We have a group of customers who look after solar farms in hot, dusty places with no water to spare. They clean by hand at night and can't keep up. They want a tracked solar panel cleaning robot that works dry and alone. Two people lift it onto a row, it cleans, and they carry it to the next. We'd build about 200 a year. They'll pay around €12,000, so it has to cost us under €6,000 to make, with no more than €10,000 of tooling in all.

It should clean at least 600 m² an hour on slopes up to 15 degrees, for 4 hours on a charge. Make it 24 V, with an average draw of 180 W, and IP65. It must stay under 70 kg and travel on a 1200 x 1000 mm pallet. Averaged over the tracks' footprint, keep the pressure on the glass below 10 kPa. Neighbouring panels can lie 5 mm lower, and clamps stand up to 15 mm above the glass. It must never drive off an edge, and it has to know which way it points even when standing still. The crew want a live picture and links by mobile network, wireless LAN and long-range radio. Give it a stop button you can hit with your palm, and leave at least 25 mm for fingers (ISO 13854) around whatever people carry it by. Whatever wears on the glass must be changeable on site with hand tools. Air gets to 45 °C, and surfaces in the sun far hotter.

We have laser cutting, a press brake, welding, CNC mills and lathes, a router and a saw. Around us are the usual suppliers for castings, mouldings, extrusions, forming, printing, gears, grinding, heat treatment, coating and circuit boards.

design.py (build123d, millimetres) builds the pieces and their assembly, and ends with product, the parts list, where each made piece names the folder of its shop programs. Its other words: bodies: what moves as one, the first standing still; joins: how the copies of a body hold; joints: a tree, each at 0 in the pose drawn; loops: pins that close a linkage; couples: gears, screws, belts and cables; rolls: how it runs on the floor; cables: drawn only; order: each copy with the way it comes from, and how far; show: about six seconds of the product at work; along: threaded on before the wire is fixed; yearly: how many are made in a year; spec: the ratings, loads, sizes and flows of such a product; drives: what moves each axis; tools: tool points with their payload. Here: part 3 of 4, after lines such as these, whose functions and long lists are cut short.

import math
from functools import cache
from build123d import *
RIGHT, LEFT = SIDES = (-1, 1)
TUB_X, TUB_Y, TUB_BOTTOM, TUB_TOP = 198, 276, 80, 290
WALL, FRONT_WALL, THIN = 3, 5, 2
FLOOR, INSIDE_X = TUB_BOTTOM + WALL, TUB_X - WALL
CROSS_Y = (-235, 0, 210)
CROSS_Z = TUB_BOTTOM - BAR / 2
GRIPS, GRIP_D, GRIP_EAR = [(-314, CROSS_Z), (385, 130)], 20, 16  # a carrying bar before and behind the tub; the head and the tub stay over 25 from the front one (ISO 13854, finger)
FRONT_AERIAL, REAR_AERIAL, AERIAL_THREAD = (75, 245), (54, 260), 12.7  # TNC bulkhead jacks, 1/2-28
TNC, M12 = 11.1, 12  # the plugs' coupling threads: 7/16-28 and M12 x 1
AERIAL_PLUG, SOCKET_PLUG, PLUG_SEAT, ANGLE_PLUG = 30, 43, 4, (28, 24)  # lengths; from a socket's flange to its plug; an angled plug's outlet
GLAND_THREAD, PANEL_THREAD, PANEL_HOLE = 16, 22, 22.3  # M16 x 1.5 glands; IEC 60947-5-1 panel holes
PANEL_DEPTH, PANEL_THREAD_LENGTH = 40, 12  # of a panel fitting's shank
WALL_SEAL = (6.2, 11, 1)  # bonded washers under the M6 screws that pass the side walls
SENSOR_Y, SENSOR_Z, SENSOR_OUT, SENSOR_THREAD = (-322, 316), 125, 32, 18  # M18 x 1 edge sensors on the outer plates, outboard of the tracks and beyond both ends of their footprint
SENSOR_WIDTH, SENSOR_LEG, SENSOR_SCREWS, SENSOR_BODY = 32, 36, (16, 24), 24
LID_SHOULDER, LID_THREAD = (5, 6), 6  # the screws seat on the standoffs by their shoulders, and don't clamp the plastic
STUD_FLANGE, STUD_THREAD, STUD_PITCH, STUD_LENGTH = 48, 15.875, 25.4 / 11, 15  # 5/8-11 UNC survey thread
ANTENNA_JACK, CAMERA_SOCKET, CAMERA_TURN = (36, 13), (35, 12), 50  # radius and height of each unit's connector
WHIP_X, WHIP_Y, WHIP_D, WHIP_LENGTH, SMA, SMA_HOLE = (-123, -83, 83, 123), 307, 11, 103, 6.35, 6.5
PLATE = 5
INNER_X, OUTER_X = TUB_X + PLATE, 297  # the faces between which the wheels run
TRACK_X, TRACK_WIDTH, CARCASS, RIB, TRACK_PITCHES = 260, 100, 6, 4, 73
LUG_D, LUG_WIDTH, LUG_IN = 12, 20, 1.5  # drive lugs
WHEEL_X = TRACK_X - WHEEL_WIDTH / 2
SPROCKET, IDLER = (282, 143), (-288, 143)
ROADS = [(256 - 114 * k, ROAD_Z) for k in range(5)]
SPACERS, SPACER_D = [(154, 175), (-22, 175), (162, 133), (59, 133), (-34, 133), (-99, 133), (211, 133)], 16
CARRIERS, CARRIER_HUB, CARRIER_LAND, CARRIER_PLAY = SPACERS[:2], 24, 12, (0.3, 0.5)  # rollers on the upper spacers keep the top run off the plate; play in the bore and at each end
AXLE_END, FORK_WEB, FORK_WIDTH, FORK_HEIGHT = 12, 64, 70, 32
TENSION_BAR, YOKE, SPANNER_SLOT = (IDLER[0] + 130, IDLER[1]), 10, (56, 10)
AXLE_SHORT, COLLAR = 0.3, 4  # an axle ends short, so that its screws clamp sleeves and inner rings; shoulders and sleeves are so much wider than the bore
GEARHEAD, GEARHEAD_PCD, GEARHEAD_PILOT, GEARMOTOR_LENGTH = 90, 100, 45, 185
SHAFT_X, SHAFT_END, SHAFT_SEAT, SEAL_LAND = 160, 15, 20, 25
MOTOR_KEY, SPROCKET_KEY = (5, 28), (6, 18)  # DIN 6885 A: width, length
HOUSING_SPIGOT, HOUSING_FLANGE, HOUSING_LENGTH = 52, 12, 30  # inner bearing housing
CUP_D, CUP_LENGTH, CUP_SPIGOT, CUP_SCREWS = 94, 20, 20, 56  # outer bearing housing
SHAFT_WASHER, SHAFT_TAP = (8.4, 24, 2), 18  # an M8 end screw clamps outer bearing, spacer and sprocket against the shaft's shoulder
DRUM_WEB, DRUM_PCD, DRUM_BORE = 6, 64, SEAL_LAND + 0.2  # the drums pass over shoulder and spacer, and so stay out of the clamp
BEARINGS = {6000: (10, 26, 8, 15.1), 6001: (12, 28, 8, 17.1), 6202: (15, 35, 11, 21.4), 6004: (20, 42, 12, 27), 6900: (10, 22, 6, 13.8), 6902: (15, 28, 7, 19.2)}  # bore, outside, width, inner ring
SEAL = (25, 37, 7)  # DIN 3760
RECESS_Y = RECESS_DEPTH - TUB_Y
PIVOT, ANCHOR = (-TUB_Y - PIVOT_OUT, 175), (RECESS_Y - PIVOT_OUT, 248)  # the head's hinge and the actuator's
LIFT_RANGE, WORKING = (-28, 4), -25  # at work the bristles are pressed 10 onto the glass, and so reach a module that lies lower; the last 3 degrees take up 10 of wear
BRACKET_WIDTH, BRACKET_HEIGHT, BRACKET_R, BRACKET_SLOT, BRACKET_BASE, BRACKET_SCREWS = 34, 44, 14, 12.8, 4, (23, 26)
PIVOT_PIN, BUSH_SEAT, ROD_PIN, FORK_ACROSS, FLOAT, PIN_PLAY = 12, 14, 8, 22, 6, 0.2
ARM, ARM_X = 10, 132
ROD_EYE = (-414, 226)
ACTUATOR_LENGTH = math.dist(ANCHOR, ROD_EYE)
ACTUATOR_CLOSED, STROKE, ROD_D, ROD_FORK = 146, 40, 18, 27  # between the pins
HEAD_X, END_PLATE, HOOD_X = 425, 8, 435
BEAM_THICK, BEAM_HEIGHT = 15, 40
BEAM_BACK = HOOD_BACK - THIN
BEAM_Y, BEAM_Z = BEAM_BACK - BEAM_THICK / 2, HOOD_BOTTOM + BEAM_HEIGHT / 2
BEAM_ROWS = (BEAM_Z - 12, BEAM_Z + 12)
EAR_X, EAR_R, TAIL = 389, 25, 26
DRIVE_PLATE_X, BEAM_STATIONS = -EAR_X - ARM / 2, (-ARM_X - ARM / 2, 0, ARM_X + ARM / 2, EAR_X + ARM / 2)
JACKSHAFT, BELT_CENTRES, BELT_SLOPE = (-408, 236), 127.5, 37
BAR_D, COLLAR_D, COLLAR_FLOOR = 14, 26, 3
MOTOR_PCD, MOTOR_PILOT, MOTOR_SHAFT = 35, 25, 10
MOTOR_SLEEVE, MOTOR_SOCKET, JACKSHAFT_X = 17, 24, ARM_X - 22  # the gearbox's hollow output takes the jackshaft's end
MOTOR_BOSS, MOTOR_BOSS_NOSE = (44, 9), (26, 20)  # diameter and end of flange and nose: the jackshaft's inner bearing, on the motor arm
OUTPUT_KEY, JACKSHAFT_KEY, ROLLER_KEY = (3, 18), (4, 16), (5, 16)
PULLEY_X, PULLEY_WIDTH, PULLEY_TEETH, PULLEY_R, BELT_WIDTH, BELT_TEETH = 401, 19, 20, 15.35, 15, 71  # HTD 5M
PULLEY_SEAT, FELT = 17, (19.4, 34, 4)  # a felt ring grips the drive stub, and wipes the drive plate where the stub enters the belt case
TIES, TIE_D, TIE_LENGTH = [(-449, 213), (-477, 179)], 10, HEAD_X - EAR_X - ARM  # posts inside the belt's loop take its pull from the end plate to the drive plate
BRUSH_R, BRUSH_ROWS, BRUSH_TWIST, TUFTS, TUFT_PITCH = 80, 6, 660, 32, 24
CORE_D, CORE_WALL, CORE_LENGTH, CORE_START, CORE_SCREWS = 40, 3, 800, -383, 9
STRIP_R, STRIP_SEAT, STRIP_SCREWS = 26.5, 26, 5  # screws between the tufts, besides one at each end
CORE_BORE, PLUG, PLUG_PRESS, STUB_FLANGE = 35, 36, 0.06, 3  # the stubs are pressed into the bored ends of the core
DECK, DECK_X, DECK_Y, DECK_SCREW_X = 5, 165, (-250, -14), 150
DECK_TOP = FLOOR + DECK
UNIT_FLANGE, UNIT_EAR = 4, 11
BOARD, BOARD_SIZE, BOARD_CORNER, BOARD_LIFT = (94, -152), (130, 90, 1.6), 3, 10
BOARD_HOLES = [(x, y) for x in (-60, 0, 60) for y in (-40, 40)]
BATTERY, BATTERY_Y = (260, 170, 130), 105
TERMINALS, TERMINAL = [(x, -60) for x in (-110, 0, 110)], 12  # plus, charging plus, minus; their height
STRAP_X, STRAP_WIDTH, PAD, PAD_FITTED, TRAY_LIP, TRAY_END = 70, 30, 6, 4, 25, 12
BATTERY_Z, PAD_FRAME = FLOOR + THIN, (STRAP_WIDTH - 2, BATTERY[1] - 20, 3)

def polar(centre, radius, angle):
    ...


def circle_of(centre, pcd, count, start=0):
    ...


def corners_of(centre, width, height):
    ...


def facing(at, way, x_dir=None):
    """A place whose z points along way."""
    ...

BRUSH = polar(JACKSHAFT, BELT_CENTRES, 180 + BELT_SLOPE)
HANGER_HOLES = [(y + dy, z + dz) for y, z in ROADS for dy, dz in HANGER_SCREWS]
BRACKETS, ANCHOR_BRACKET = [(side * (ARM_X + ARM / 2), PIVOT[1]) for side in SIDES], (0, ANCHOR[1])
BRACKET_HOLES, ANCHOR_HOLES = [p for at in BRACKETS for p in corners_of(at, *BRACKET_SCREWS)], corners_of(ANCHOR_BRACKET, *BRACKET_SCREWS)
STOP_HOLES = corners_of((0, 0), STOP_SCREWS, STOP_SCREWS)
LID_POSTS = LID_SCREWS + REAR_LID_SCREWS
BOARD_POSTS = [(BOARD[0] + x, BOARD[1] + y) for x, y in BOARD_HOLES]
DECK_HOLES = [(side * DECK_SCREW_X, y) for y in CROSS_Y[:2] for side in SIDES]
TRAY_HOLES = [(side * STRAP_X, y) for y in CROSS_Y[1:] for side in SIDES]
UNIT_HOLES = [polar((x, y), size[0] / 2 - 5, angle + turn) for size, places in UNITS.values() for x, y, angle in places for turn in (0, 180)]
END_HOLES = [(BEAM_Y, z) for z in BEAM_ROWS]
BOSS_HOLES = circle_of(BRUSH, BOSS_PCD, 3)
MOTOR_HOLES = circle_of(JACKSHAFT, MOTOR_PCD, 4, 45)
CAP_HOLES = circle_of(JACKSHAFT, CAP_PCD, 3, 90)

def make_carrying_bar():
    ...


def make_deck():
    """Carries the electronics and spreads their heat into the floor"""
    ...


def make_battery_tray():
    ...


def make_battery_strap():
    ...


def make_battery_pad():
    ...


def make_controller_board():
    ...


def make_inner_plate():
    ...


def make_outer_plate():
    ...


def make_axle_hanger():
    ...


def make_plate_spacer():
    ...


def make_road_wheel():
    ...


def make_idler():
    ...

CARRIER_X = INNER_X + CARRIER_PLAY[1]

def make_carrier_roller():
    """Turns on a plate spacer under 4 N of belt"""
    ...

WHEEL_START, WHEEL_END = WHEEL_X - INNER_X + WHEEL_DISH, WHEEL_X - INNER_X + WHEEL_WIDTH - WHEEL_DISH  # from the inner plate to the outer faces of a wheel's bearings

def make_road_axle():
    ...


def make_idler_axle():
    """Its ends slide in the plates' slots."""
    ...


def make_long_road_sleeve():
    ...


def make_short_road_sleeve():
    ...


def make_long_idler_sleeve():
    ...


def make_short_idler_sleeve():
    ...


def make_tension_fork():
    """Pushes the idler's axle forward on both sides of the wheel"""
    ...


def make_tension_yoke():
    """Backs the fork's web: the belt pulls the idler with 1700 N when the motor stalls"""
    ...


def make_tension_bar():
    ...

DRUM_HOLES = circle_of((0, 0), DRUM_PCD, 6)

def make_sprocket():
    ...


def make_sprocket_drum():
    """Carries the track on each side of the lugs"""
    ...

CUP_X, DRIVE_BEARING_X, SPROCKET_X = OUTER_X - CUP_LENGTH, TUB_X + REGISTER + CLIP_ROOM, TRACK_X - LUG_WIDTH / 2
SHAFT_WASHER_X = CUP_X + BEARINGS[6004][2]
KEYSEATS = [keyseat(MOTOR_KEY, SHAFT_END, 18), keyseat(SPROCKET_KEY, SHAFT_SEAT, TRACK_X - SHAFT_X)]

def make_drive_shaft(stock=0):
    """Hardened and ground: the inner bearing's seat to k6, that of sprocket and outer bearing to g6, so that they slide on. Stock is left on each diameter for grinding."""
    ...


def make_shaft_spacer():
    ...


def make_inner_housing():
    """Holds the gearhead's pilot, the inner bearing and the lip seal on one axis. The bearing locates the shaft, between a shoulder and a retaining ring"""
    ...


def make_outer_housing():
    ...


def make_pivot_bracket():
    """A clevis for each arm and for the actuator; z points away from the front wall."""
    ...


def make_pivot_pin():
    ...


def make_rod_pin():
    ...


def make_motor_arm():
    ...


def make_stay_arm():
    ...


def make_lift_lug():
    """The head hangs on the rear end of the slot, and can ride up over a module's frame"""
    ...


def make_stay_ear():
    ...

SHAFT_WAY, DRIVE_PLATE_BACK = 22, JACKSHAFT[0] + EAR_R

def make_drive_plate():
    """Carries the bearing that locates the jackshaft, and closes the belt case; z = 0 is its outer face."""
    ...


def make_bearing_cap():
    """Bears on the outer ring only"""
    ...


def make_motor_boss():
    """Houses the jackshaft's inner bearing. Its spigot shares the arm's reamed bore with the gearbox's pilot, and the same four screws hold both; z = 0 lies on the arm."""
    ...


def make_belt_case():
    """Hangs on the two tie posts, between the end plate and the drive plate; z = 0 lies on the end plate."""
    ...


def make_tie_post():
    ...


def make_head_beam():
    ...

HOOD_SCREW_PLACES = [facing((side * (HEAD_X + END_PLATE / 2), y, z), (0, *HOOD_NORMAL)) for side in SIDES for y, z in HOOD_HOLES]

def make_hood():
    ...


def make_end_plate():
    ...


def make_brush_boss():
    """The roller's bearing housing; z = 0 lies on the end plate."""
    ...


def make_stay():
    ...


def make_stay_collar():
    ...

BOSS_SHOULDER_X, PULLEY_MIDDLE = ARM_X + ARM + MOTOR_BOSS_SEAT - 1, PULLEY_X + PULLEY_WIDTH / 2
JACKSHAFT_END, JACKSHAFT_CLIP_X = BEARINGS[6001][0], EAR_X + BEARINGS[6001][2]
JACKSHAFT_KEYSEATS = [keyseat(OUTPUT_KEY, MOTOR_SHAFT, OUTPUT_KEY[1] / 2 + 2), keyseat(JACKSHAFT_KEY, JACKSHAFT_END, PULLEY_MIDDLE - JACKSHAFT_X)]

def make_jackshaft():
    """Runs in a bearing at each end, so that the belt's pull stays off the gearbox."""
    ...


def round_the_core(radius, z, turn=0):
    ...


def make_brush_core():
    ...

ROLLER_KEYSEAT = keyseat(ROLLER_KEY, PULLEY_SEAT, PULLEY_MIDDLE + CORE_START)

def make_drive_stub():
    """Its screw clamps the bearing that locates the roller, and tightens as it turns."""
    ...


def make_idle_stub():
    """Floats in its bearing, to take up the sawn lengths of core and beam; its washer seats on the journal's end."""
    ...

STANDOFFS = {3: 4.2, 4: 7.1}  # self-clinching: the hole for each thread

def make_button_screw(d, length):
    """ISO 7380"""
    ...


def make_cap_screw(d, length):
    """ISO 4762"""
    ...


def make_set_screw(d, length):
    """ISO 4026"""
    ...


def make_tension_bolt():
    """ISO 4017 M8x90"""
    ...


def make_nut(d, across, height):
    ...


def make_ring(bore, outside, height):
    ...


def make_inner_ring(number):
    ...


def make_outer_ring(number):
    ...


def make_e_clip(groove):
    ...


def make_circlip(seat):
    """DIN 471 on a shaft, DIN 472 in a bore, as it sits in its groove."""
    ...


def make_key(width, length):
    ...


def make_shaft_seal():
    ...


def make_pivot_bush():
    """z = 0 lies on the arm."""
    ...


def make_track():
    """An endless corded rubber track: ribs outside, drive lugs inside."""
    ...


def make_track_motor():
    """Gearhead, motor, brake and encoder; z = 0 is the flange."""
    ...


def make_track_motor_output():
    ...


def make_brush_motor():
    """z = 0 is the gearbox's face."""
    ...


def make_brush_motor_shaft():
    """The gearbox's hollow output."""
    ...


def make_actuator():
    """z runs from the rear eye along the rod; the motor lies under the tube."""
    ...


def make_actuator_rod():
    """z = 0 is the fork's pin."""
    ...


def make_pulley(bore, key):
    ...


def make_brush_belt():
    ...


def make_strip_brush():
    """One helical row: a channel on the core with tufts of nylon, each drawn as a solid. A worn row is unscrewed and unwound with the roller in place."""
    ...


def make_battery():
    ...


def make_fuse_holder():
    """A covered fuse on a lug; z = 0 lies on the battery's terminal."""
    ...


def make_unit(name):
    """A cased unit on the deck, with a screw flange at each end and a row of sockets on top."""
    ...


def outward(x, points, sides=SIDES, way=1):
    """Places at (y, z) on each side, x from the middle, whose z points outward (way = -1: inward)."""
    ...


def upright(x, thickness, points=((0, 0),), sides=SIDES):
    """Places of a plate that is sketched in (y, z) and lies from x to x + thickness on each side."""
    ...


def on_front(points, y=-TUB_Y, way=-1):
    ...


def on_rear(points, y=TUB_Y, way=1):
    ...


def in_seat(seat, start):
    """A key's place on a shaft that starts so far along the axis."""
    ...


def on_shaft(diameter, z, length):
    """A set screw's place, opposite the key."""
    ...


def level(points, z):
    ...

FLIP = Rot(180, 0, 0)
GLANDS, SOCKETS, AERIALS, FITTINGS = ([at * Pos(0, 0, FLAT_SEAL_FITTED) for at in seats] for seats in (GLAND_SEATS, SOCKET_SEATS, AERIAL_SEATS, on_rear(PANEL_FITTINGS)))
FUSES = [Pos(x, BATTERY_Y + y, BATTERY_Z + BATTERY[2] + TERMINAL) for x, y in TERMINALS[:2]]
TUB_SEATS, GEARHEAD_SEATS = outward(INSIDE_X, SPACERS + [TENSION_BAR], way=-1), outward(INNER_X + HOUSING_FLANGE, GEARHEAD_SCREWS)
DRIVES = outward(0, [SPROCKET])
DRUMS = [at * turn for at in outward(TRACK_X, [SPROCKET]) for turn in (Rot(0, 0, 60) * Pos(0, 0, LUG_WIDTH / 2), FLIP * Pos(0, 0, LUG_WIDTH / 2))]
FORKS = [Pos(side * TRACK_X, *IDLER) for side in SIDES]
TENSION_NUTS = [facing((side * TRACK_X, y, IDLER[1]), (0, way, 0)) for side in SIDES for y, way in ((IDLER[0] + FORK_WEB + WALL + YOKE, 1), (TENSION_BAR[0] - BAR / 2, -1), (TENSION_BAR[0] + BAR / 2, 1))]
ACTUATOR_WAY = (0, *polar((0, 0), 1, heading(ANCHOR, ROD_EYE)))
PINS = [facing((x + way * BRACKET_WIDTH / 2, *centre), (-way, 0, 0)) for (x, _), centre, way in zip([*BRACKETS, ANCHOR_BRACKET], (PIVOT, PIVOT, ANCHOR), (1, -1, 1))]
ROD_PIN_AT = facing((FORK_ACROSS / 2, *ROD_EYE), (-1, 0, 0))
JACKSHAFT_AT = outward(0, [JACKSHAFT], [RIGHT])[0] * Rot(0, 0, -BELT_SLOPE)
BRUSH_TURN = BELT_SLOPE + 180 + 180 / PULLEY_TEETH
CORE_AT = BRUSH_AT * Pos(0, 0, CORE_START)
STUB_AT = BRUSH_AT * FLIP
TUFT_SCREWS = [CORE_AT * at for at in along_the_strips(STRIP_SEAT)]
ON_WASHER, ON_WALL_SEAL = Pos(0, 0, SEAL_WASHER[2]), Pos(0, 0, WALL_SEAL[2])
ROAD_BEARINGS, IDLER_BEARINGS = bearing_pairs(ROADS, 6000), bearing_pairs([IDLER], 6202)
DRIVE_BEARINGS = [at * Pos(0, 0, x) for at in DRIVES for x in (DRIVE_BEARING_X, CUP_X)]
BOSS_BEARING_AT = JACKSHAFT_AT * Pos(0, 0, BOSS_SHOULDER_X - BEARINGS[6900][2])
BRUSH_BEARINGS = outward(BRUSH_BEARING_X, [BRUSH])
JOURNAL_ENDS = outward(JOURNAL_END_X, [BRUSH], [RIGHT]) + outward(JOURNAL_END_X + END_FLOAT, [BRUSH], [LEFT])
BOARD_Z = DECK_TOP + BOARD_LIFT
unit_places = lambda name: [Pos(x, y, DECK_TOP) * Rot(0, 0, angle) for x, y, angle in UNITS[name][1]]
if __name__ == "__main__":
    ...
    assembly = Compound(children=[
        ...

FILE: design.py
        *[at * make_carrying_bar() for at in outward(0, GRIPS, [LEFT])],  # Carrying bar
        *[at * make_button_screw(6, 20) for at in outward(INNER_X, [(y, CROSS_Z) for y in CROSS_Y] + GRIPS)],  # Cross screw
        Pos(0, 0, FLOOR) * make_deck(),  # Deck-1
        *[at * make_button_screw(6, 20) for at in level(DECK_HOLES, DECK_TOP)],  # Deck screw
        *[at * make_ring(3, STANDOFFS[3], DECK + BOARD_LIFT) for at in level(BOARD_POSTS, FLOOR)],  # Board standoff
        Pos(*BOARD, BOARD_Z) * make_controller_board(),  # Controller board-1
        *[at * make_button_screw(3, 10) for at in level(BOARD_POSTS, BOARD_Z + BOARD_SIZE[2])],  # Board screw
        *[at * make_unit("Motor driver") for at in unit_places("Motor driver")],  # Motor driver
        *[at * make_unit("Contactor") for at in unit_places("Contactor")],  # Contactor
        *[at * make_unit("Logic fuse holder") for at in unit_places("Logic fuse holder")],  # Logic fuse holder
        *[at * make_unit("Computer") for at in unit_places("Computer")],  # Computer
        *[at * make_unit("Receiver") for at in unit_places("Receiver")],  # Receiver
        *[at * make_button_screw(4, 8) for at in level(UNIT_HOLES, DECK_TOP + UNIT_FLANGE)],  # Unit screw
        Pos(0, BATTERY_Y, FLOOR) * make_battery_tray(),  # Battery tray-1
        Pos(0, BATTERY_Y, BATTERY_Z) * make_battery(),  # Battery-1
        FUSES[0] * make_fuse_holder(),  # Fuse holder-1
        FUSES[1] * make_fuse_holder(),  # Charging fuse holder-1
        *[at * Pos(0, 0, 3) * make_button_screw(6, 12) for at in FUSES],  # Terminal screw
        *[Pos(side * STRAP_X, BATTERY_Y, BATTERY_Z + BATTERY[2] + PAD_FITTED - PAD) * make_battery_pad() for side in SIDES],  # Battery pad
        *[Pos(side * STRAP_X, BATTERY_Y, BATTERY_Z) * make_battery_strap() for side in SIDES],  # Battery strap
        *[at * make_button_screw(6, 20) for at in level(TRAY_HOLES, BATTERY_Z + THIN)],  # Strap screw
        *[at * make_inner_plate() for at in upright(TUB_X, PLATE)],  # Inner plate
        *[at * make_outer_plate() for at in upright(OUTER_X, PLATE)],  # Outer plate
        *[at * make_plate_spacer() for at in outward(INNER_X, SPACERS)],  # Plate spacer
        *[at * make_carrier_roller() for at in outward(CARRIER_X, CARRIERS)],  # Carrier roller
        *[at * make_tension_bar() for at in outward(INNER_X, [TENSION_BAR])],  # Tension bar
        *[at * make_ring(*WALL_SEAL) for at in TUB_SEATS],  # Tub screw seal
        *[at * ON_WALL_SEAL * make_button_screw(6, 20) for at in TUB_SEATS],  # Tub screw
        *[at * make_button_screw(6, 16) for at in outward(OUTER_X + PLATE, SPACERS + [TENSION_BAR])],  # Plate screw
        *[at * Pos(0, 0, INSIDE_X) * make_track_motor() for at in DRIVES],  # Track motor
        *[at * Pos(0, 0, INSIDE_X) * make_track_motor_output() for at in DRIVES],  # Track motor output
        *[at * Pos(0, 0, TUB_X) * make_inner_housing() for at in DRIVES],  # Inner housing
        *[at * make_ring(*WALL_SEAL) for at in GEARHEAD_SEATS],  # Gearhead screw seal
        *[at * ON_WALL_SEAL * make_cap_screw(6, 30) for at in GEARHEAD_SEATS],  # Gearhead screw
        *[at * Pos(0, 0, TUB_X + HOUSING_LENGTH - SEAL[2]) * make_shaft_seal() for at in DRIVES],  # Shaft seal
        *[at * make_inner_ring(6004) for at in DRIVE_BEARINGS],  # Drive bearing inner
        *[at * make_outer_ring(6004) for at in DRIVE_BEARINGS],  # Drive bearing outer
        *[at * Pos(0, 0, SHAFT_X) * make_drive_shaft() for at in DRIVES],  # Drive shaft
        *[at * Pos(0, 0, DRIVE_BEARING_X) * FLIP * make_circlip(BEARINGS[6004][1]) for at in DRIVES],  # Housing circlip
        *[at * Pos(0, 0, DRIVE_BEARING_X) * FLIP * make_circlip(SHAFT_SEAT) for at in DRIVES],  # Shaft circlip
        *[at * in_seat(KEYSEATS[0], SHAFT_X) * make_key(*MOTOR_KEY) for at in DRIVES],  # Motor key
        *[at * in_seat(KEYSEATS[1], SHAFT_X) * make_key(*SPROCKET_KEY) for at in DRIVES],  # Sprocket key
        *[at * Pos(0, 0, SPROCKET_X) * make_sprocket() for at in DRIVES],  # Sprocket
        *[at * make_sprocket_drum() for at in DRUMS],  # Sprocket drum
        *[at * Pos(x, y, DRUM_WEB) * make_button_screw(5, 20) for at in DRUMS for x, y in DRUM_HOLES[1::2]],  # Drum screw
        *[at * Pos(0, 0, SPROCKET_X + LUG_WIDTH) * make_shaft_spacer() for at in DRIVES],  # Shaft spacer
        *[at * Pos(0, 0, SHAFT_WASHER_X) * make_ring(*SHAFT_WASHER) for at in DRIVES],  # Shaft washer
        *[at * Pos(0, 0, SHAFT_WASHER_X + SHAFT_WASHER[2]) * make_button_screw(8, 16) for at in DRIVES],  # Shaft screw
        *[at * Pos(0, 0, CUP_X) * make_outer_housing() for at in DRIVES],  # Outer housing
        *[at * make_button_screw(5, 20) for at in outward(OUTER_X + PLATE, corners_of(SPROCKET, CUP_SCREWS, CUP_SCREWS))],  # Housing screw
        *[at * make_idler() for at in outward(WHEEL_X, [IDLER])],  # Idler
        *[at * make_idler_axle() for at in outward(INNER_X, [IDLER])],  # Idler axle
        *[at * make_inner_ring(6202) for at in IDLER_BEARINGS],  # Idler bearing inner
        *[at * make_outer_ring(6202) for at in IDLER_BEARINGS],  # Idler bearing outer
        *[at * make_tension_fork() for at in FORKS],  # Tension fork
        *[at * make_long_idler_sleeve() for at in outward(INNER_X + AXLE_SHORT, [IDLER])],  # Long idler sleeve
        *[at * make_short_idler_sleeve() for at in outward(INNER_X + WHEEL_END, [IDLER])],  # Short idler sleeve
        *[at * facing((0, FORK_WEB + WALL, 0), (0, 1, 0)) * make_tension_yoke() for at in FORKS],  # Tension yoke
        *[at * facing((0, FORK_WEB, 0), (0, -1, 0)) * make_tension_bolt() for at in FORKS],  # Tension bolt
        *[at * make_nut(8, 13, 6.8) for at in TENSION_NUTS],  # Tension nut
        *[at * make_ring(6.4, 18, 1.6) for at in outward(OUTER_X + PLATE, [IDLER])],  # Idler washer
        *[at * make_button_screw(6, 12) for at in outward(OUTER_X + PLATE + 1.6, [IDLER])],  # Idler screw

        *[at * make_road_wheel() for at in outward(WHEEL_X, ROADS)],  # Road wheel
        *[at * make_road_axle() for at in outward(INNER_X, ROADS)],  # Road axle
        *[at * make_long_road_sleeve() for at in outward(INNER_X, ROADS)],  # Long road sleeve
        *[at * make_short_road_sleeve() for at in outward(INNER_X + WHEEL_END, ROADS)],  # Short road sleeve
        *[at * make_inner_ring(6000) for at in ROAD_BEARINGS],  # Road bearing inner
        *[at * make_outer_ring(6000) for at in ROAD_BEARINGS],  # Road bearing outer
        *[at * make_button_screw(6, 16) for at in outward(TUB_X, ROADS, way=-1)],  # Inner axle screw
        *[at * make_axle_hanger() for at in upright(OUTER_X + PLATE, PLATE, ROADS)],  # Axle hanger
        *[at * make_button_screw(5, 10) for at in outward(OUTER_X + 2 * PLATE, HANGER_HOLES)],  # Hanger screw
        *[at * make_button_screw(6, 16) for at in outward(OUTER_X + 2 * PLATE, ROADS)],  # Outer axle screw
        *[at * make_track() for at in upright(TRACK_X, 0)],  # Track
        *[at * make_pivot_bracket() for at in on_front(BRACKETS) + on_front([ANCHOR_BRACKET], RECESS_Y)],  # Pivot bracket
        *[at * make_cap_screw(5, 12) for at in on_front(BRACKET_HOLES, FRONT_WALL - TUB_Y, 1) + on_front(ANCHOR_HOLES, RECESS_Y + FRONT_WALL, 1)],  # Bracket screw
        *[at * make_pivot_pin() for at in PINS],  # Pivot pin
        *[at * Pos(0, 0, BRACKET_WIDTH + PIN_PLAY) * make_e_clip(9) for at in PINS],  # Pivot clip
        facing((0, *ANCHOR), ACTUATOR_WAY) * make_actuator(),  # Actuator-1
        facing((0, *ROD_EYE), ACTUATOR_WAY) * make_actuator_rod(),  # Actuator rod-1
        ROD_PIN_AT * make_rod_pin(),  # Rod pin-1
        ROD_PIN_AT * Pos(0, 0, FORK_ACROSS + PIN_PLAY) * Rot(0, 0, 90) * make_e_clip(6),  # Rod clip-1
        upright(ARM_X, ARM, sides=[RIGHT])[0] * make_motor_arm(),  # Motor arm-1
        upright(ARM_X, ARM, sides=[LEFT])[0] * make_stay_arm(),  # Stay arm-1
        *[at * make_pivot_bush() for at in outward(ARM_X + ARM, [PIVOT]) + outward(ARM_X, [PIVOT], way=-1)],  # Pivot bush
        upright(-ARM / 2, ARM, sides=[LEFT])[0] * make_lift_lug(),  # Lift lug-1
        upright(EAR_X, ARM, sides=[RIGHT])[0] * make_drive_plate(),  # Drive plate-1
        upright(EAR_X, ARM, sides=[LEFT])[0] * make_stay_ear(),  # Stay ear-1
        Pos(0, BEAM_Y, BEAM_Z) * make_head_beam(),  # Head beam-1
        *[at * make_button_screw(5, 30) for at in on_front([(x, z) for x in BEAM_STATIONS for z in BEAM_ROWS], BEAM_BACK - BEAM_THICK)],  # Beam screw
        *[at * make_button_screw(5, 35) for at in on_rear([(DRIVE_PLATE_X, z) for z in BEAM_ROWS], DRIVE_PLATE_BACK)],  # Drive plate screw
        Location() * make_hood(),  # Hood-1
        *[at * make_end_plate() for at in upright(HEAD_X, END_PLATE)],  # End plate
        *[at * make_button_screw(5, 20) for at in outward(HEAD_X + END_PLATE, END_HOLES)],  # End screw
        *[at * make_button_screw(4, 10) for at in HOOD_SCREW_PLACES],  # Hood screw
        *[at * make_brush_boss() for at in outward(HEAD_X + END_PLATE, [BRUSH])],  # Brush boss
        *[at * make_button_screw(4, 14) for at in outward(HEAD_X, BOSS_HOLES, way=-1)],  # Boss screw
        *[at * make_inner_ring(6902) for at in BRUSH_BEARINGS],  # Brush bearing inner
        *[at * make_outer_ring(6902) for at in BRUSH_BEARINGS],  # Brush bearing outer
        JACKSHAFT_AT * Pos(0, 0, EAR_X) * make_inner_ring(6001),  # Jackshaft bearing inner-1
        JACKSHAFT_AT * Pos(0, 0, EAR_X) * make_outer_ring(6001),  # Jackshaft bearing outer-1
        JACKSHAFT_AT * Pos(0, 0, JACKSHAFT_CLIP_X) * make_circlip(JACKSHAFT_END),  # Jackshaft circlip-1
        upright(EAR_X - WALL, WALL, sides=[RIGHT])[0] * make_bearing_cap(),  # Bearing cap-1
        *[at * make_button_screw(4, 10) for at in outward(EAR_X - WALL, CAP_HOLES, [RIGHT], -1)],  # Cap screw
        outward(ARM_X + ARM, [JACKSHAFT], [RIGHT])[0] * make_motor_boss(),  # Motor boss-1
        BOSS_BEARING_AT * make_inner_ring(6900),  # Boss bearing inner-1
        BOSS_BEARING_AT * make_outer_ring(6900),  # Boss bearing outer-1
        outward(ARM_X + ARM + COLLAR_FLOOR, [JACKSHAFT], [LEFT])[0] * make_stay(),  # Stay-1
        *[at * make_stay_collar() for at in outward(ARM_X + ARM, [JACKSHAFT], [LEFT]) + outward(EAR_X, [JACKSHAFT], [LEFT], -1)],  # Stay collar
        *[at * make_button_screw(6, 25) for at in outward(ARM_X, [JACKSHAFT], [LEFT], -1) + outward(EAR_X + ARM, [JACKSHAFT], [LEFT])],  # Stay screw
        outward(ARM_X, [JACKSHAFT], [RIGHT])[0] * make_brush_motor(),  # Brush motor-1
        JACKSHAFT_AT * Pos(0, 0, ARM_X) * make_brush_motor_shaft(),  # Brush motor shaft-1
        *[at * make_button_screw(4, 25) for at in outward(ARM_X + ARM + MOTOR_BOSS[1], MOTOR_HOLES, [RIGHT])],  # Motor screw
        JACKSHAFT_AT * in_seat(JACKSHAFT_KEYSEATS[0], JACKSHAFT_X) * make_key(*OUTPUT_KEY),  # Output key-1
        JACKSHAFT_AT * Pos(0, 0, JACKSHAFT_X) * make_jackshaft(),  # Jackshaft-1
        JACKSHAFT_AT * in_seat(JACKSHAFT_KEYSEATS[1], JACKSHAFT_X) * make_key(*JACKSHAFT_KEY),  # Jackshaft key-1
        JACKSHAFT_AT * Pos(0, 0, PULLEY_X) * make_pulley(JACKSHAFT_END, JACKSHAFT_KEY),  # Jackshaft pulley-1
        STUB_AT * in_seat(ROLLER_KEYSEAT, -CORE_START) * make_key(*ROLLER_KEY),  # Roller key-1
        STUB_AT * Pos(0, 0, PULLEY_X) * make_pulley(PULLEY_SEAT, ROLLER_KEY),  # Brush pulley-1
        *[at * on_shaft(d, PULLEY_MIDDLE, 4) * make_set_screw(4, 4) for at, d in ((JACKSHAFT_AT, JACKSHAFT_END), (STUB_AT, PULLEY_SEAT))],  # Pulley screw
        upright(PULLEY_MIDDLE, 0, sides=[RIGHT])[0] * make_brush_belt(),  # Brush belt-1
        upright(HEAD_X, 0, sides=[RIGHT])[0] * make_belt_case(),  # Belt case-1
        *[at * make_tie_post() for at in outward(EAR_X + ARM, TIES, [RIGHT])],  # Tie post
        *[at * make_button_screw(5, 40) for at in outward(HEAD_X + END_PLATE, TIES, [RIGHT])],  # Tie screw
        CORE_AT * make_brush_core(),  # Brush core-1
        CORE_AT * FLIP * make_drive_stub(),  # Drive stub-1
        CORE_AT * Pos(0, 0, CORE_LENGTH) * make_idle_stub(),  # Idle stub-1
        *[CORE_AT * Rot(0, 0, 360 * k / BRUSH_ROWS) * make_strip_brush() for k in range(BRUSH_ROWS)],  # Strip brush
        *[CORE_AT * at * make_button_screw(4, 16) for z in (CORE_SCREWS, CORE_LENGTH - CORE_SCREWS) for at in round_the_core(STRIP_SEAT, z)],  # Strip screw
        *[at * make_button_screw(3, 10) for at in TUFT_SCREWS],  # Tuft screw
        STUB_AT * Pos(0, 0, STUB_FLANGE - CORE_START) * make_ring(*FELT),  # Felt ring-1
        *[at * make_ring(6.4, 18, 1.6) for at in JOURNAL_ENDS],  # Journal washer
        *[at * Pos(0, 0, 1.6) * make_button_screw(6, 12) for at in JOURNAL_ENDS],  # Journal screw
    ])


# ---- The product
def named(piece, first=1, last=None):
    return [f"{piece}-{k}" for k in range(first, (last or first) + 1)]


def every(piece, count):
    return named(piece, 1, count)


def share(piece, each, k):
    """The k-th lot of so many copies; for a side, k = 0 is the right and 1 the left."""
    return named(piece, k * each + 1, (k + 1) * each)


def made(folder, material, finish, **more):
    return {"folder": folder, "material": material, "finish": finish, **more}


def bought(name, material, finish, grams, *threads):
    return {"bought": name, "material": material, "finish": finish, "grams": grams, **({"threads": list(threads)} if threads else {})}


def standard(name):
    """Stainless A2. Screws without a lock nut are fitted with medium thread locker."""
    return {"bought": name, "finish": "stainless steel"}


def thread(d, pitch, start, end, male=False):
    point = lambda p: list(p) if isinstance(p, tuple) else [0, 0, p]
    return {"male": male, "d": d, "pitch": pitch, "from": point(start), "to": point(end)}


def put(copies, way, travel=40):
    return {"put": [copies] if isinstance(copies, str) else copies, "from": list(way), "travel": travel}


def from_inside(copies, *ways):
    """Lowered into the tub, then moved under the rim and against a wall."""
    return {"put": copies, "path": [*[[45 * v for v in way] for way in ways], [0, 0, 230]]}


def group(name, first, *steps):
    return {"group": name, "steps": [{"put": [first] if isinstance(first, str) else first}, *steps]}


def bearing(kind, k):
    return [f"{kind} bearing inner-{k}", f"{kind} bearing outer-{k}"]


def hinge(name, on, moves, x, centre, way=1, **more):
    return {"name": name, "type": "hinge", "on": on, "moves": moves, "at": [x, *centre], "axis": [way, 0, 0], **more}


ABOVE, BELOW, AHEAD, BEHIND = (0, 0, 1), (0, 0, -1), (0, -1, 0), (0, 1, 0)
FROM_RIGHT, FROM_LEFT = (RIGHT, 0, 0), (LEFT, 0, 0)
SHEET, BLOCK, STAINLESS, ACETAL = "aluminium 5052-H32", "aluminium 6061-T6", "stainless steel 303", "acetal (POM)"
WHITE, BLACK, SILVER = "#e9ecee paint", "#141414 paint", "aluminium"
HANDS = ("right", "left")
ROAD_COUNT, SPACER_COUNT = len(ROADS), len(SPACERS) + 1
TRACK_MOTOR = "brushless DC gear motor 24 V 200 W, 60:1, with brake and encoder, hollow output 15"
BRUSH_MOTOR = "brushless DC gear motor 24 V 120 W, 10:1, with Hall sensors, hollow output 10, IP65"
ACTUATOR = f"linear actuator 24 V 750 N, {STROKE} stroke, {ACTUATOR_CLOSED} closed, self-locking lead screw, limit switches and Hall sensor, IP65"
STOP_STATION = "latching emergency stop switch in a box with gland, 24 V 6 A, IP65"
ISOLATOR = "two-pole battery isolator switch 22 mm, 48 V 100 A, IP65"
GNSS = "multi-band GNSS survey antenna 5 V 0.2 W, 5/8-11 socket and TNC jack"
STUD_SOCKET = thread(STUD_THREAD, STUD_PITCH, 0, STUD_LENGTH + 2)
PANEL_SHANK = thread(PANEL_THREAD, 1, 0, -PANEL_THREAD_LENGTH, True)
UNEF = 25.4 / 28
M12_SOCKET, M12_PLUG = [thread(GLAND_THREAD, 1.5, 0, -8, True), thread(M12, 1, PLUG_SEAT, PLUG_SEAT + 10, True)], thread(M12, 1, 0, 10.5)

PIECES = {
    "Tub": made("tub", SHEET, WHITE),
    "Front wall": made("front_wall", SHEET, WHITE),
    "Actuator recess": made("actuator_recess", BLOCK, WHITE),
    "Rear wall": made("rear_wall", SHEET, WHITE),
    "Rim": made("rim", SHEET, WHITE),
    "Mast bracket": made("mast_bracket", SHEET, WHITE),
    "Whip rail": made("whip_rail", SHEET, WHITE),
    "Stop bracket": made("stop_bracket", SHEET, WHITE),
    "Lid": made("lid", "ASA", "#f3f4f4 plastic"),
    "Lid gasket": made("lid_gasket", "foam", "black rubber"),
    "Top panel": made("top_panel", "ASA", "#3d4148 plastic"),
    "Mast foot": made("mast_foot", BLOCK, WHITE),
    "Mast tube": made("mast_tube", BLOCK, WHITE),
    "Mast gusset": made("mast_gusset", BLOCK, WHITE),
    "Mast stud": made("mast_stud", BLOCK, WHITE),
    "Vent cowl": made("vent_cowl", "PA12", "black plastic"),
    "Sensor bracket": made("sensor_bracket", SHEET, BLACK),
    "Carrying bar": made("carrying_bar", BLOCK, "black anodised aluminium"),
    "Cross member": made("cross_member", BLOCK, SILVER),
    "Deck": made("deck", SHEET, SILVER),
    "Controller board": {"folder": "controller_board", "material": "FR4"},
    "Battery tray": made("battery_tray", SHEET, SILVER),
    "Battery strap": made("battery_strap", SHEET, SILVER),
    "Battery pad": made("battery_pad", "foam", "black rubber"),
    "Inner plate": made("inner_plate", BLOCK, BLACK),
    "Outer plate": made("outer_plate", BLOCK, BLACK),
    "Axle hanger": made("axle_hanger", BLOCK, BLACK),
    "Plate spacer": made("plate_spacer", BLOCK, SILVER),
    "Tension bar": made("tension_bar", BLOCK, SILVER),
    "Tension fork": made("tension_fork", "stainless steel 304", "stainless steel"),
    "Tension yoke": made("tension_yoke", BLOCK, SILVER),
    **{f"{size} {wheel} sleeve": made(f"{size.lower()}_{wheel}_sleeve", STAINLESS, "stainless steel") for wheel in ("road", "idler") for size in ("Long", "Short")},
    "Inner housing": made("inner_housing", BLOCK, "black anodised aluminium"),
    "Outer housing": made("outer_housing", BLOCK, "black anodised aluminium"),
    "Drive shaft": made("drive_shaft", "stainless steel 420", "stainless steel"),
    "Shaft spacer": made("shaft_spacer", STAINLESS, "stainless steel"),
    "Sprocket": made("sprocket", "aluminium 7075-T6", "black anodised aluminium"),
    "Sprocket drum": made("sprocket_drum", ACETAL, "black plastic"),
    "Carrier roller": made("carrier_roller", ACETAL, "black plastic"),
    "Idler": made("idler", BLOCK, "black anodised aluminium"),
    "Idler axle": made("idler_axle", STAINLESS, "stainless steel"),
    "Road wheel": made("road_wheel", BLOCK, "black anodised aluminium"),
    "Road axle": made("road_axle", STAINLESS, "stainless steel"),
    "Pivot bracket": made("pivot_bracket", BLOCK, SILVER),
    "Pivot pin": made("pivot_pin", STAINLESS, "stainless steel"),
    "Rod pin": made("rod_pin", STAINLESS, "stainless steel"),
    "Motor arm": made("motor_arm", BLOCK, SILVER),
    "Stay arm": made("stay_arm", BLOCK, SILVER),
    "Lift lug": made("lift_lug", BLOCK, SILVER),
    "Drive plate": made("drive_plate", BLOCK, SILVER),
    "Stay ear": made("stay_ear", BLOCK, SILVER),
    "Head beam": made("head_beam", BLOCK, "black anodised aluminium"),
    "Hood": made("hood", SHEET, WHITE),
    "End plate": made("end_plate", BLOCK, "#d5d8dc paint"),
    "Brush boss": made("brush_boss", BLOCK, SILVER),
    "Stay": made("stay", STAINLESS, "stainless steel"),
    "Stay collar": made("stay_collar", BLOCK, "black anodised aluminium"),
    "Jackshaft": made("jackshaft", STAINLESS, "stainless steel"),
    "Motor boss": made("motor_boss", BLOCK, SILVER),
    "Bearing cap": made("bearing_cap", BLOCK, SILVER),
    "Belt case": made("belt_case", "PA12", "#77797b plastic"),
    "Tie post": made("tie_post", STAINLESS, "stainless steel"),
    "Brush core": made("brush_core", BLOCK, SILVER),
    "Drive stub": made("drive_stub", STAINLESS, "stainless steel"),
    "Idle stub": made("idle_stub", STAINLESS, "stainless steel"),
    "Track": bought("endless rubber track belt 100 x 22 x 73, ribbed, with centre lugs", "rubber", "#1c1c1c rubber", 1900),
    "Strip brush": bought("helical strip brush, nylon 0.25, 60 high, 800 long", "PA6", "#111111 plastic", 230),
    "Track motor": bought(TRACK_MOTOR, "aluminium", "dark grey paint", 3400, *[thread(6, 1, (x, y, 0), (x, y, -14)) for x, y in circle_of((0, 0), GEARHEAD_PCD, 4, 45)]),
    "Track motor output": bought(TRACK_MOTOR, "steel", "steel", 110),
    "Brush motor": bought(BRUSH_MOTOR, "aluminium", "#3a3a3c paint", 1200, *[thread(4, 0.7, (x, y, 0), (x, y, -8)) for x, y in circle_of((0, 0), MOTOR_PCD, 4, 45)]),
    "Brush motor shaft": bought(BRUSH_MOTOR, "steel", "steel", 30),
    "Actuator": bought(ACTUATOR, "aluminium", "#1d2026 paint", 650),
    "Actuator rod": bought(ACTUATOR, "stainless steel", "stainless steel", 140),
    "Felt ring": bought("felt sealing ring for a 20 shaft, 34 x 4", "felt", "grey felt", 1),
    "Jackshaft pulley": bought("timing pulley HTD 20-5M-15, bore 12 with keyway", "aluminium", SILVER, 28, thread(4, 0.7, (-6, 0, PULLEY_WIDTH / 2), (-13, 0, PULLEY_WIDTH / 2))),
    "Brush pulley": bought("timing pulley HTD 20-5M-15, bore 17 with keyway", "aluminium", SILVER, 24, thread(4, 0.7, (-8.5, 0, PULLEY_WIDTH / 2), (-13, 0, PULLEY_WIDTH / 2))),
    "Brush belt": bought("timing belt HTD 355-5M-15", "rubber", "black rubber", 20),
    "Shaft seal": bought("radial shaft seal DIN 3760 25x37x7 NBR", "rubber NBR", "black rubber", 7),
    "Pivot bush": bought("flanged polymer plain bush 12x14x5", "PA6", "dark grey plastic", 1),
    **{piece: bought(f"parallel key DIN 6885 A {width}x{width}x{length}, C45", "steel C45", "steel", round(width * width * length * 0.0075, 1)) for piece, (width, length) in {
        "Motor key": MOTOR_KEY, "Sprocket key": SPROCKET_KEY, "Output key": OUTPUT_KEY, "Jackshaft key": JACKSHAFT_KEY, "Roller key": ROLLER_KEY,
    }.items()},
    "Idler washer": bought("washer DIN 9021 M6", "stainless steel", "stainless steel", 3),
    "Journal washer": bought("washer DIN 9021 M6", "stainless steel", "stainless steel", 3),
    "Shaft washer": bought("washer DIN 9021 M8", "stainless steel", "stainless steel", 6),
    **{piece: {**bought(f"retaining ring (circlip) {name}", "stainless spring steel 301", "stainless steel", grams), "flexible": True} for piece, name, grams in (
        ("Housing circlip", "DIN 472 42x1.75", 5.4), ("Shaft circlip", "DIN 471 20x1.2", 1.3), ("Jackshaft circlip", "DIN 471 12x1", 0.5),
    )},
    "Antenna base": bought(GNSS, "aluminium", "#4a4d50 paint", 200, STUD_SOCKET, thread(TNC, UNEF, *[(ANTENNA_JACK[0], 0, ANTENNA_JACK[1] - z) for z in (0, 10)], True)),
    "Antenna radome": bought(GNSS, "ASA", "white plastic", 90),
    "Dome camera": bought("panoramic dome camera 12 V 4 W, IP66, 5/8-11 socket and M12 connector", "ASA", "white plastic", 260, STUD_SOCKET, thread(M12, 1, *[(*polar((0, 0), CAMERA_SOCKET[0] + r, CAMERA_TURN), CAMERA_SOCKET[1]) for r in (0, 10)], True)),
    "Whip antenna": bought("whip antenna with SMA bulkhead", "TPE", "black plastic", 18, thread(SMA, 0.706, 0, -10, True)),
    "Whip nut": bought("SMA nut 1/4-36", "stainless steel", "stainless steel", 0.4, thread(SMA, 0.706, 0, 2)),
    "Keypad": bought("self-adhesive membrane keypad with status lamps 5 V, IP65", "PC", "#1b1d24 plastic", 25),
    "Cable clip": bought("screw-mount cable holder with M4 brass insert", "PA6", "black plastic", 2, thread(4, 0.7, 0, 7)),
    "Rating plate": bought("self-adhesive aluminium rating plate 80 x 44", "aluminium", "#dfe3e6 paint", 5),
    "Lead clamp": bought("P-clip for a lead of 4", "PA6", "light grey plastic", 0.5),
    "Plate grommet": bought("split rubber grommet for an 18 hole and a lead of 4", "rubber EPDM", "black rubber", 3),
    "Signal socket": bought("M12 panel connector with pigtail, 5-pole A-coded, 60 V 4 A, M16 mounting thread, IP67", "brass", "nickel", 18, *M12_SOCKET),
    "Power socket": bought("M12 panel connector with pigtail, 4-pole L-coded, 63 V 16 A, M16 mounting thread, IP67", "brass", "nickel", 22, *M12_SOCKET),
    "Signal plug": bought("M12 cable connector, 5-pole A-coded, 60 V 4 A, IP67", "TPU", "black plastic", 14, M12_PLUG),
    "Power plug": bought("M12 cable connector, 4-pole L-coded, 63 V 16 A, IP67", "TPU", "black plastic", 18, M12_PLUG),
    "Angled plug": bought("angled M12 cable connector, 5-pole A-coded, 60 V 4 A, IP67", "TPU", "black plastic", 14, M12_PLUG),
    "Aerial socket": bought("TNC bulkhead jack with pigtail, IP67", "brass", "nickel", 16, thread(AERIAL_THREAD, UNEF, 0, -12, True), thread(TNC, UNEF, PLUG_SEAT, PLUG_SEAT + 10, True)),
    "Aerial nut": bought("bulkhead nut 1/2-28", "brass", "nickel", 2, thread(AERIAL_THREAD, UNEF, 0, 3)),
    "Aerial gasket": bought("flat gasket for a TNC bulkhead jack, 1.5 thick", "rubber EPDM", "black rubber", 0.2),
    "Aerial plug": bought("TNC plug with boot, IP67", "brass", "black plastic", 15, thread(TNC, UNEF, 0, 10.5)),
    "Vent patch": bought("self-adhesive vent membrane 13 on a polyester carrier, IP67", "PET", "white plastic", 0.1),
    "Sealing washer": bought("bonded sealing washer M4", "stainless steel", "stainless steel", 0.3),
    **{piece: bought("bonded sealing washer M6", "stainless steel", "stainless steel", 0.4) for piece in ("Tub screw seal", "Gearhead screw seal")},
    "Lid washer": bought("bonded sealing washer 5 x 18, faced with EPDM, painted white", "stainless steel", "#f3f4f4 paint", 2),
    "Lid screw": bought("low-head shoulder screw M4, shoulder 5 x 6", "stainless steel", "stainless steel", 2.6, thread(4, 0.7, -LID_SHOULDER[1], -LID_SHOULDER[1] - LID_THREAD, True)),
    "Gland": {"bought": "GLAND M16", "finish": "black plastic"},
    **{seal: bought(f"gland sealing insert M16 for {leads}", "rubber NBR", "black rubber", 0.7) for seal, leads in (("Small gland seal", "a lead of 4"), ("Twin gland seal", "two leads of 3"))},
    "Gland washer": bought("flat sealing washer for an M16 gland, 1.5 thick", "rubber NBR", "black rubber", 0.2),
    "Panel gasket": bought("flat gasket for a 22 mm panel fitting, 1.5 thick", "rubber NBR", "black rubber", 0.5),
    "Gland nut": bought("gland lock nut M16x1.5", "PA6", "black plastic", 1, thread(GLAND_THREAD, 1.5, 0, 4)),
    "Stop box": bought(STOP_STATION, "PC", "yellow plastic", 130, *[thread(4, 0.7, (x, y, 0), (x, y, 9)) for x, y in STOP_HOLES]),
    "Stop button": bought(STOP_STATION, "PA6", "red plastic", 55),
    "Isolator": bought(ISOLATOR, "PA6", "black plastic", 90, PANEL_SHANK),
    "Isolator block": bought(ISOLATOR, "PA6", "black plastic", 180),
    "Charging socket": bought("keyed charging socket 22 mm with cap, 30 V 15 A, IP67", "PA6", "black plastic", 35, PANEL_SHANK),
    "Panel nut": bought("panel nut M22x1", "PA6", "black plastic", 2, thread(PANEL_THREAD, 1, 0, 5)),
    "Edge sensor": bought("ultrasonic sensor M18 12 V 0.4 W, NPN output, IP67", "PBT-GF30", "dark grey plastic", 45, thread(SENSOR_THREAD, 1, 0, -30, True), thread(M12, 1, SENSOR_BODY, SENSOR_BODY + 10, True)),
    "Sensor nut": bought("sensor nut M18x1", "PA6", "dark grey plastic", 2, thread(SENSOR_THREAD, 1, 0, 4)),
    "Battery": bought("LiFePO4 battery pack 25.6 V 36 Ah with 60 A protection board and thermistor", "ABS", "#23457a plastic", 9000, *[thread(6, 1, *[(*plus, BATTERY[2] + z) for z in (TERMINAL, 0)]) for plus in TERMINALS[:2]]),
    "Motor driver": bought("brushless motor driver 24 V 15 A, 30 A peak, with brake output and RS-485", "aluminium", "black paint", 280),
    "Contactor": bought("two-pole DC contactor 80 A, coil 24 V 3 W", "PA6", "grey plastic", 200),
    "Fuse holder": bought("battery terminal fuse holder with 60 A fuse", "PA6", "red plastic", 60),
    "Charging fuse holder": bought("battery terminal fuse holder with 15 A fuse", "PA6", "red plastic", 60),
    "Logic fuse holder": bought("blade fuse holder with 7.5 A fuse", "PA6", "red plastic", 25),
    "Computer": bought("navigation computer 12 V 10 W with radios and inertial unit", "aluminium", SILVER, 260),
    "Receiver": bought("two-antenna RTK receiver 5 V 2 W", "aluminium", SILVER, 110),
    # Every ball bearing is the stainless type with a contact seal on each side, greased for life: S6004-2RS, S6202-2RS, S6000-2RS, S6902-2RS, S6001-2RS, S6900-2RS. Those in the wheels have C3 play, for their tight seats
    **{f"{kind} bearing {ring}": {"bought": f"BEARING {number}", "finish": "stainless steel"} for kind, number in (("Drive", 6004), ("Idler", 6202), ("Road", 6000), ("Brush", 6902), ("Jackshaft", 6001), ("Boss", 6900)) for ring in ("inner", "outer")},
    **{piece: standard(name) for name, pieces in {
        "STANDOFF M4x10": ["Lid standoff"],
        "STANDOFF M3x15": ["Board standoff"],
        "ISO7380 M3x10": ["Board screw", "Tuft screw"],
        "ISO7380 M4x8": ["Unit screw", "Sensor screw", "Clamp screw"],
        "ISO7380 M4x10": ["Hood screw", "Clip screw", "Stop screw", "Cap screw"],
        "ISO7380 M4x14": ["Boss screw"],
        "ISO7380 M4x16": ["Strip screw", "Mast screw"],
        "ISO7380 M4x20": ["Rear mast screw", "Rear lid screw"],
        "ISO7380 M4x25": ["Motor screw"],
        "ISO7380 M5x10": ["Hanger screw"],
        "ISO7380 M5x20": ["Drum screw", "Housing screw", "End screw"],
        "ISO7380 M5x30": ["Beam screw"],
        "ISO7380 M5x35": ["Drive plate screw"],
        "ISO7380 M5x40": ["Tie screw"],
        "ISO7380 M6x12": ["Idler screw", "Journal screw", "Terminal screw"],
        "ISO7380 M6x16": ["Plate screw", "Inner axle screw", "Outer axle screw"],
        "ISO7380 M6x20": ["Cross screw", "Deck screw", "Strap screw", "Tub screw"],
        "ISO7380 M6x25": ["Stay screw"],
        "ISO7380 M8x16": ["Shaft screw"],
        "ISO4762 M5x12": ["Bracket screw"],
        "ISO4762 M6x30": ["Gearhead screw"],
        "ISO4026 M4x4": ["Pulley screw"],
        "ISO4017 M8x90": ["Tension bolt"],
        "ISO4032 M8": ["Tension nut"],
        "ISO10511 M4": ["Mast nut"],
        "ISO7089 M4": ["Mast washer", "Sensor washer"],
        "TAPPING 2.9x9.5": ["Cowl screw"],
        "DIN6799 9": ["Pivot clip"],
        "DIN6799 6": ["Rod clip"],
    }.items() for piece in pieces},
}

BODIES = {
    "chassis": ["Tub-1"],
    "head": [
        "Head beam-1", "Hood-1", "Motor arm-1", "Stay arm-1", "Lift lug-1", "Drive plate-1", "Stay ear-1", "Stay-1", "Brush motor-1", "Belt case-1", "Brush belt-1",
        "Motor boss-1", "Boss bearing outer-1", "Bearing cap-1", *every("Cap screw", len(CAP_HOLES)),
        *[c for piece, count in (("Pivot bush", 4), ("Beam screw", 8), ("Drive plate screw", 2), ("End plate", 2), ("End screw", 4), ("Hood screw", 4), ("Brush boss", 2), ("Boss screw", 6), ("Brush bearing outer", 2), ("Jackshaft bearing outer", 1), ("Stay collar", 2), ("Stay screw", 2), ("Motor screw", 4), ("Tie post", 2), ("Tie screw", 2)) for c in every(piece, count)],
    ],
    "jackshaft": ["Jackshaft-1", "Brush motor shaft-1", "Output key-1", "Jackshaft key-1", "Jackshaft pulley-1", "Pulley screw-1", "Jackshaft bearing inner-1", "Boss bearing inner-1", "Jackshaft circlip-1"],
    "roller": ["Brush core-1", "Drive stub-1", "Idle stub-1", "Roller key-1", "Brush pulley-1", "Pulley screw-2", *every("Strip brush", BRUSH_ROWS), *every("Strip screw", 2 * BRUSH_ROWS), *every("Tuft screw", len(TUFT_SCREWS)), "Felt ring-1", *every("Brush bearing inner", 2), *every("Journal washer", 2), *every("Journal screw", 2)],
    "actuator": ["Actuator-1"],
    "actuator rod": ["Actuator rod-1", "Rod pin-1", "Rod clip-1"],
}
JOINTS = [
    hinge("lift", "chassis", "head", 0, PIVOT, -1, range=list(LIFT_RANGE)),
    hinge("brush drive", "head", "jackshaft", -EAR_X, JACKSHAFT, -1),
    hinge("brush", "head", "roller", 0, BRUSH, -1),
    hinge("actuator swing", "chassis", "actuator", 0, ANCHOR, range=[-4, 21]),
    {"name": "actuator stroke", "type": "slide", "on": "actuator", "moves": "actuator rod", "at": [0, *ROD_EYE], "axis": list(ACTUATOR_WAY), "range": [ACTUATOR_CLOSED + out - ACTUATOR_LENGTH for out in (0, STROKE)]},
]
COUPLES = [{"follows": "brush", "drive": "brush drive", "between": ["Brush pulley-1", "Jackshaft pulley-1"], "belt": "Brush belt-1"}]
GLAND_SEALS = every("Twin gland seal", 2) + every("Small gland seal", len(GLANDS) - 2)
JOINS = [
    *[[wall, "Tub-1", "weld"] for wall in ("Front wall-1", "Rear wall-1", "Rim-1")],  # TIG, tight all round; the beads cover the tub's cut edges, and are dressed to a round of 0.5 before coating
    *[["Rim-1", wall, "weld"] for wall in ("Front wall-1", "Rear wall-1")],
    *[[piece, "Front wall-1", "weld"] for piece in ("Mast bracket-1", "Actuator recess-1")],
    *[[piece, "Rear wall-1", "weld"] for piece in (*every("Whip rail", 2), "Stop bracket-1")],
    *[[f"{end}-{k}", f"Mast tube-{k}", "weld"] for k in (1, 2, 3) for end in ("Mast foot", "Mast stud")],
    *[[gusset, piece, "weld"] for gusset in every("Mast gusset", 4) for piece in ("Mast foot-3", "Mast tube-3")],
    *[[standoff, "Rim-1", "press"] for standoff in every("Lid standoff", len(LID_POSTS))],  # self-clinching: the sheet flows into a groove that isn't drawn
    *[[standoff, "Deck-1", "press"] for standoff in every("Board standoff", len(BOARD_HOLES))],
    ["Lid gasket-1", "Lid-1", "glue"],
    ["Top panel-1", "Lid-1", "glue"],
    *[[patch, "Tub-1", "glue"] for patch in ("Keypad-1", "Rating plate-1", *every("Vent patch", 4))],
    *[[seal, f"Gland-{k}", "press"] for k, seal in enumerate(GLAND_SEALS, 1)],  # squeezed by the gland's cap, which is drawn as one with its body
    *[[stub, "Brush core-1", "press"] for stub in ("Drive stub-1", "Idle stub-1")],
    *[[f"Battery pad-{k}", f"Battery strap-{k}", "glue"] for k in (1, 2)],
    *[[f"Pivot bush-{k}", arm, "press"] for k, arm in enumerate(["Motor arm-1", "Stay arm-1"] * 2, 1)],
    *[[f"Brush bearing outer-{k}", f"Brush boss-{k}", "press"] for k in (1, 2)],
    ["Jackshaft bearing outer-1", "Drive plate-1", "press"],
    *[[ring, "Jackshaft-1", "glue"] for ring in ("Jackshaft bearing inner-1", "Boss bearing inner-1")],  # retaining compound
    ["Jackshaft circlip-1", "Jackshaft-1", "snap"],
    # Faces round the tub's screw holes are bedded in sealant. It only keeps water out, and the screws hold them
    *[[piece, "Tub-1", "glue"] for piece in (*every("Cross member", 3), *every("Inner plate", 2), *every("Vent cowl", 4))],
    *[[f"Inner housing-{k}", f"Inner plate-{k}", "glue"] for k in (1, 2)],
    *[[f"Pivot bracket-{k}", wall, "glue"] for k, wall in enumerate(("Front wall-1", "Front wall-1", "Actuator recess-1"), 1)],
    ["Mast foot-2", "Lid-1", "glue"],
    ["Mast foot-3", "Top panel-1", "glue"],
]


def pressed_wheel(name, kind, wheel, axle, k, out):
    """An axle in its wheel, between two bearings and two sleeves."""
    inward = (-out[0], 0, 0)
    return group(
        name, wheel, put(bearing(kind, 2 * k - 1), inward, 20), put(axle, out, 110), put(bearing(kind, 2 * k), out),
        put(f"Long {kind.lower()} sleeve-{k}", inward), put(f"Short {kind.lower()} sleeve-{k}", out),
    )


TRACK_STEPS = []

for k, (side, hand) in enumerate(zip(SIDES, HANDS)):
    n, out, inward, x = k + 1, (side, 0, 0), (-side, 0, 0), side * TRACK_X
    BODIES[f"{hand} sprocket"] = [f"{piece}-{n}" for piece in ("Sprocket", "Drive shaft", "Track motor output", "Motor key", "Sprocket key", "Shaft spacer", "Shaft circlip", "Shaft washer", "Shaft screw")] + share("Sprocket drum", 2, k) + share("Drum screw", 6, k) + share("Drive bearing inner", 2, k)
    JOINTS.append(hinge(f"{hand} track", "chassis", f"{hand} sprocket", x, SPROCKET))
    JOINS += [[f"Drive bearing inner-{2 * k + 1}", f"Drive shaft-{n}", "press"], [f"Shaft circlip-{n}", f"Drive shaft-{n}", "snap"], [f"Housing circlip-{n}", f"Inner housing-{n}", "snap"]]
    JOINS += [[f"Drive bearing outer-{2 * k + 1}", f"Inner housing-{n}", "press"], [f"Shaft seal-{n}", f"Inner housing-{n}", "press"]]
    wheels = [(f"{hand} idler", "Idler", "Idler", n, IDLER)] + [(f"{hand} road wheel {j + 1}", "Road", "Road wheel", k * ROAD_COUNT + j + 1, at) for j, at in enumerate(ROADS)]
    for name, kind, piece, number, at in wheels:
        BODIES[name] = [f"{piece}-{number}", *share(f"{kind} bearing outer", 2, number - 1)]
        JOINTS.append(hinge(name, "chassis", name, x, at))
        COUPLES.append({"follows": name, "drive": f"{hand} track", "between": [f"{piece}-{number}", f"Sprocket-{n}"], "belt": f"Track-{n}"})
        JOINS += [[ring, f"{piece}-{number}", "press"] for ring in share(f"{kind} bearing outer", 2, number - 1)]
        TRACK_STEPS.append(pressed_wheel(name, kind, f"{piece}-{number}", f"{kind} axle-{number}", number, out))
    for j, at in enumerate(CARRIERS, 1):
        name, roller = f"{hand} carrier {j}", f"Carrier roller-{k * len(CARRIERS) + j}"
        BODIES[name] = [roller]
        JOINTS.append(hinge(name, "chassis", name, x, at))
        COUPLES.append({"follows": name, "drive": f"{hand} track", "between": [roller, f"Sprocket-{n}"], "belt": f"Track-{n}"})
    TRACK_STEPS += [
        put(f"Inner plate-{n}", out),
        *([put(every("Carrying bar", 2), inward)] if side == RIGHT else []),
        put(share("Cross screw", 5, k), out),
        # On the bench the shaft is pressed in against the supported inner ring. The gearhead is screwed on before the sprocket covers its screws.
        group(
            f"{hand} inner housing", f"Inner housing-{n}", put(bearing("Drive", 2 * k + 1), inward), put(f"Housing circlip-{n}", inward, 20), put(f"Shaft seal-{n}", out),
            put(f"Drive shaft-{n}", out, 80), put(f"Shaft circlip-{n}", inward, 60), put([f"Motor key-{n}", f"Sprocket key-{n}"], BEHIND, 20),
        ),
        put(f"@{hand} inner housing", out, 60),
        put(share("Gearhead screw seal", 4, k), out),
        put(share("Gearhead screw", 4, k), out),
        group(f"{hand} sprocket", f"Sprocket-{n}", put(f"Sprocket drum-{2 * n - 1}", out), put(share("Drum screw", 3, 2 * k), out), put(f"Sprocket drum-{2 * n}", inward), put(share("Drum screw", 3, 2 * k + 1), inward)),
        put(f"@{hand} sprocket", out, 80),
        put(f"Shaft spacer-{n}", out),
        put(bearing("Drive", 2 * n), out),  # sprocket and outer bearing slide on by hand: nothing is pressed through the inner bearing's balls
        put(f"Shaft washer-{n}", out),
        put(f"Shaft screw-{n}", out),
        put(f"Outer housing-{n}", out),
        put(share("Plate spacer", SPACER_COUNT - 1, k), out),
        put(share("Carrier roller", len(CARRIERS), k), out, 100),
        *[put(f"@{name}", out) for name, *_ in wheels[1:]],
        put(share("Inner axle screw", ROAD_COUNT, k), inward),
        group(
            f"{hand} tensioner", f"Tension fork-{n}", put(f"Tension bolt-{n}", AHEAD, 100), put(f"Tension yoke-{n}", BEHIND, 100), put(f"Tension nut-{3 * k + 1}", BEHIND, 90), put(f"Tension nut-{3 * k + 2}", BEHIND, 50),
            put(f"Tension bar-{n}", BEHIND, 50), put(f"Tension nut-{3 * k + 3}", BEHIND),
        ),
        group(f"{hand} idler unit", f"@{hand} idler", put(f"@{hand} tensioner", BEHIND, 80)),
        put(f"@{hand} idler unit", out),
        from_inside(share("Tub screw seal", SPACER_COUNT, k), inward),
        *[from_inside([screw], inward) for screw in share("Tub screw", SPACER_COUNT, k)],
        {"put": [f"Track-{n}"], "in_place": "wound"},  # with the idler drawn right back the endless belt slides on from the side; the idler then tensions it to this shape
        put(f"Outer plate-{n}", out),
        put(share("Plate screw", SPACER_COUNT, k) + share("Housing screw", 4, k), out),
        put(share("Axle hanger", ROAD_COUNT, k), out),
        put(share("Hanger screw", len(HANGER_HOLES), k) + share("Outer axle screw", ROAD_COUNT, k), out),
        put(f"Idler washer-{n}", out),
        put(f"Idler screw-{n}", out),
        put(share("Plate grommet", 2, k), out, 15),
        put(share("Sensor bracket", 2, k), out), put(share("Sensor washer", 4, k), out, 20), put(share("Sensor screw", 4, k), out, 20),
        put(share("Edge sensor", 2, k), ABOVE), put(share("Sensor nut", 2, k), BELOW), put(share("Angled plug", 2, k), ABOVE, 20),
    ]

KEY_WAY, ROLLER_KEY_WAY = (tuple(at.x_axis.direction) for at in (JACKSHAFT_AT, STUB_AT))
SET_WAY, BRUSH_SET_WAY = (tuple(-at.x_axis.direction) for at in (JACKSHAFT_AT, STUB_AT))
ROLLER = group(
    "roller", "Brush core-1", put("Drive stub-1", FROM_RIGHT), put("Idle stub-1", FROM_LEFT), put("Felt ring-1", FROM_RIGHT, 70), put("Roller key-1", ROLLER_KEY_WAY, 20),
    put(every("Strip brush", BRUSH_ROWS), FROM_LEFT, CORE_LENGTH + 40),
    *[put([f"Strip screw-{k + 1}", f"Strip screw-{k + 1 + BRUSH_ROWS}"], (0, *polar((0, 0), 1, BRUSH_TURN + 360 * k / BRUSH_ROWS))) for k in range(BRUSH_ROWS)],
    *[put(f"Tuft screw-{k}", at.z_axis.direction, 70) for k, at in enumerate(TUFT_SCREWS, 1)],
)
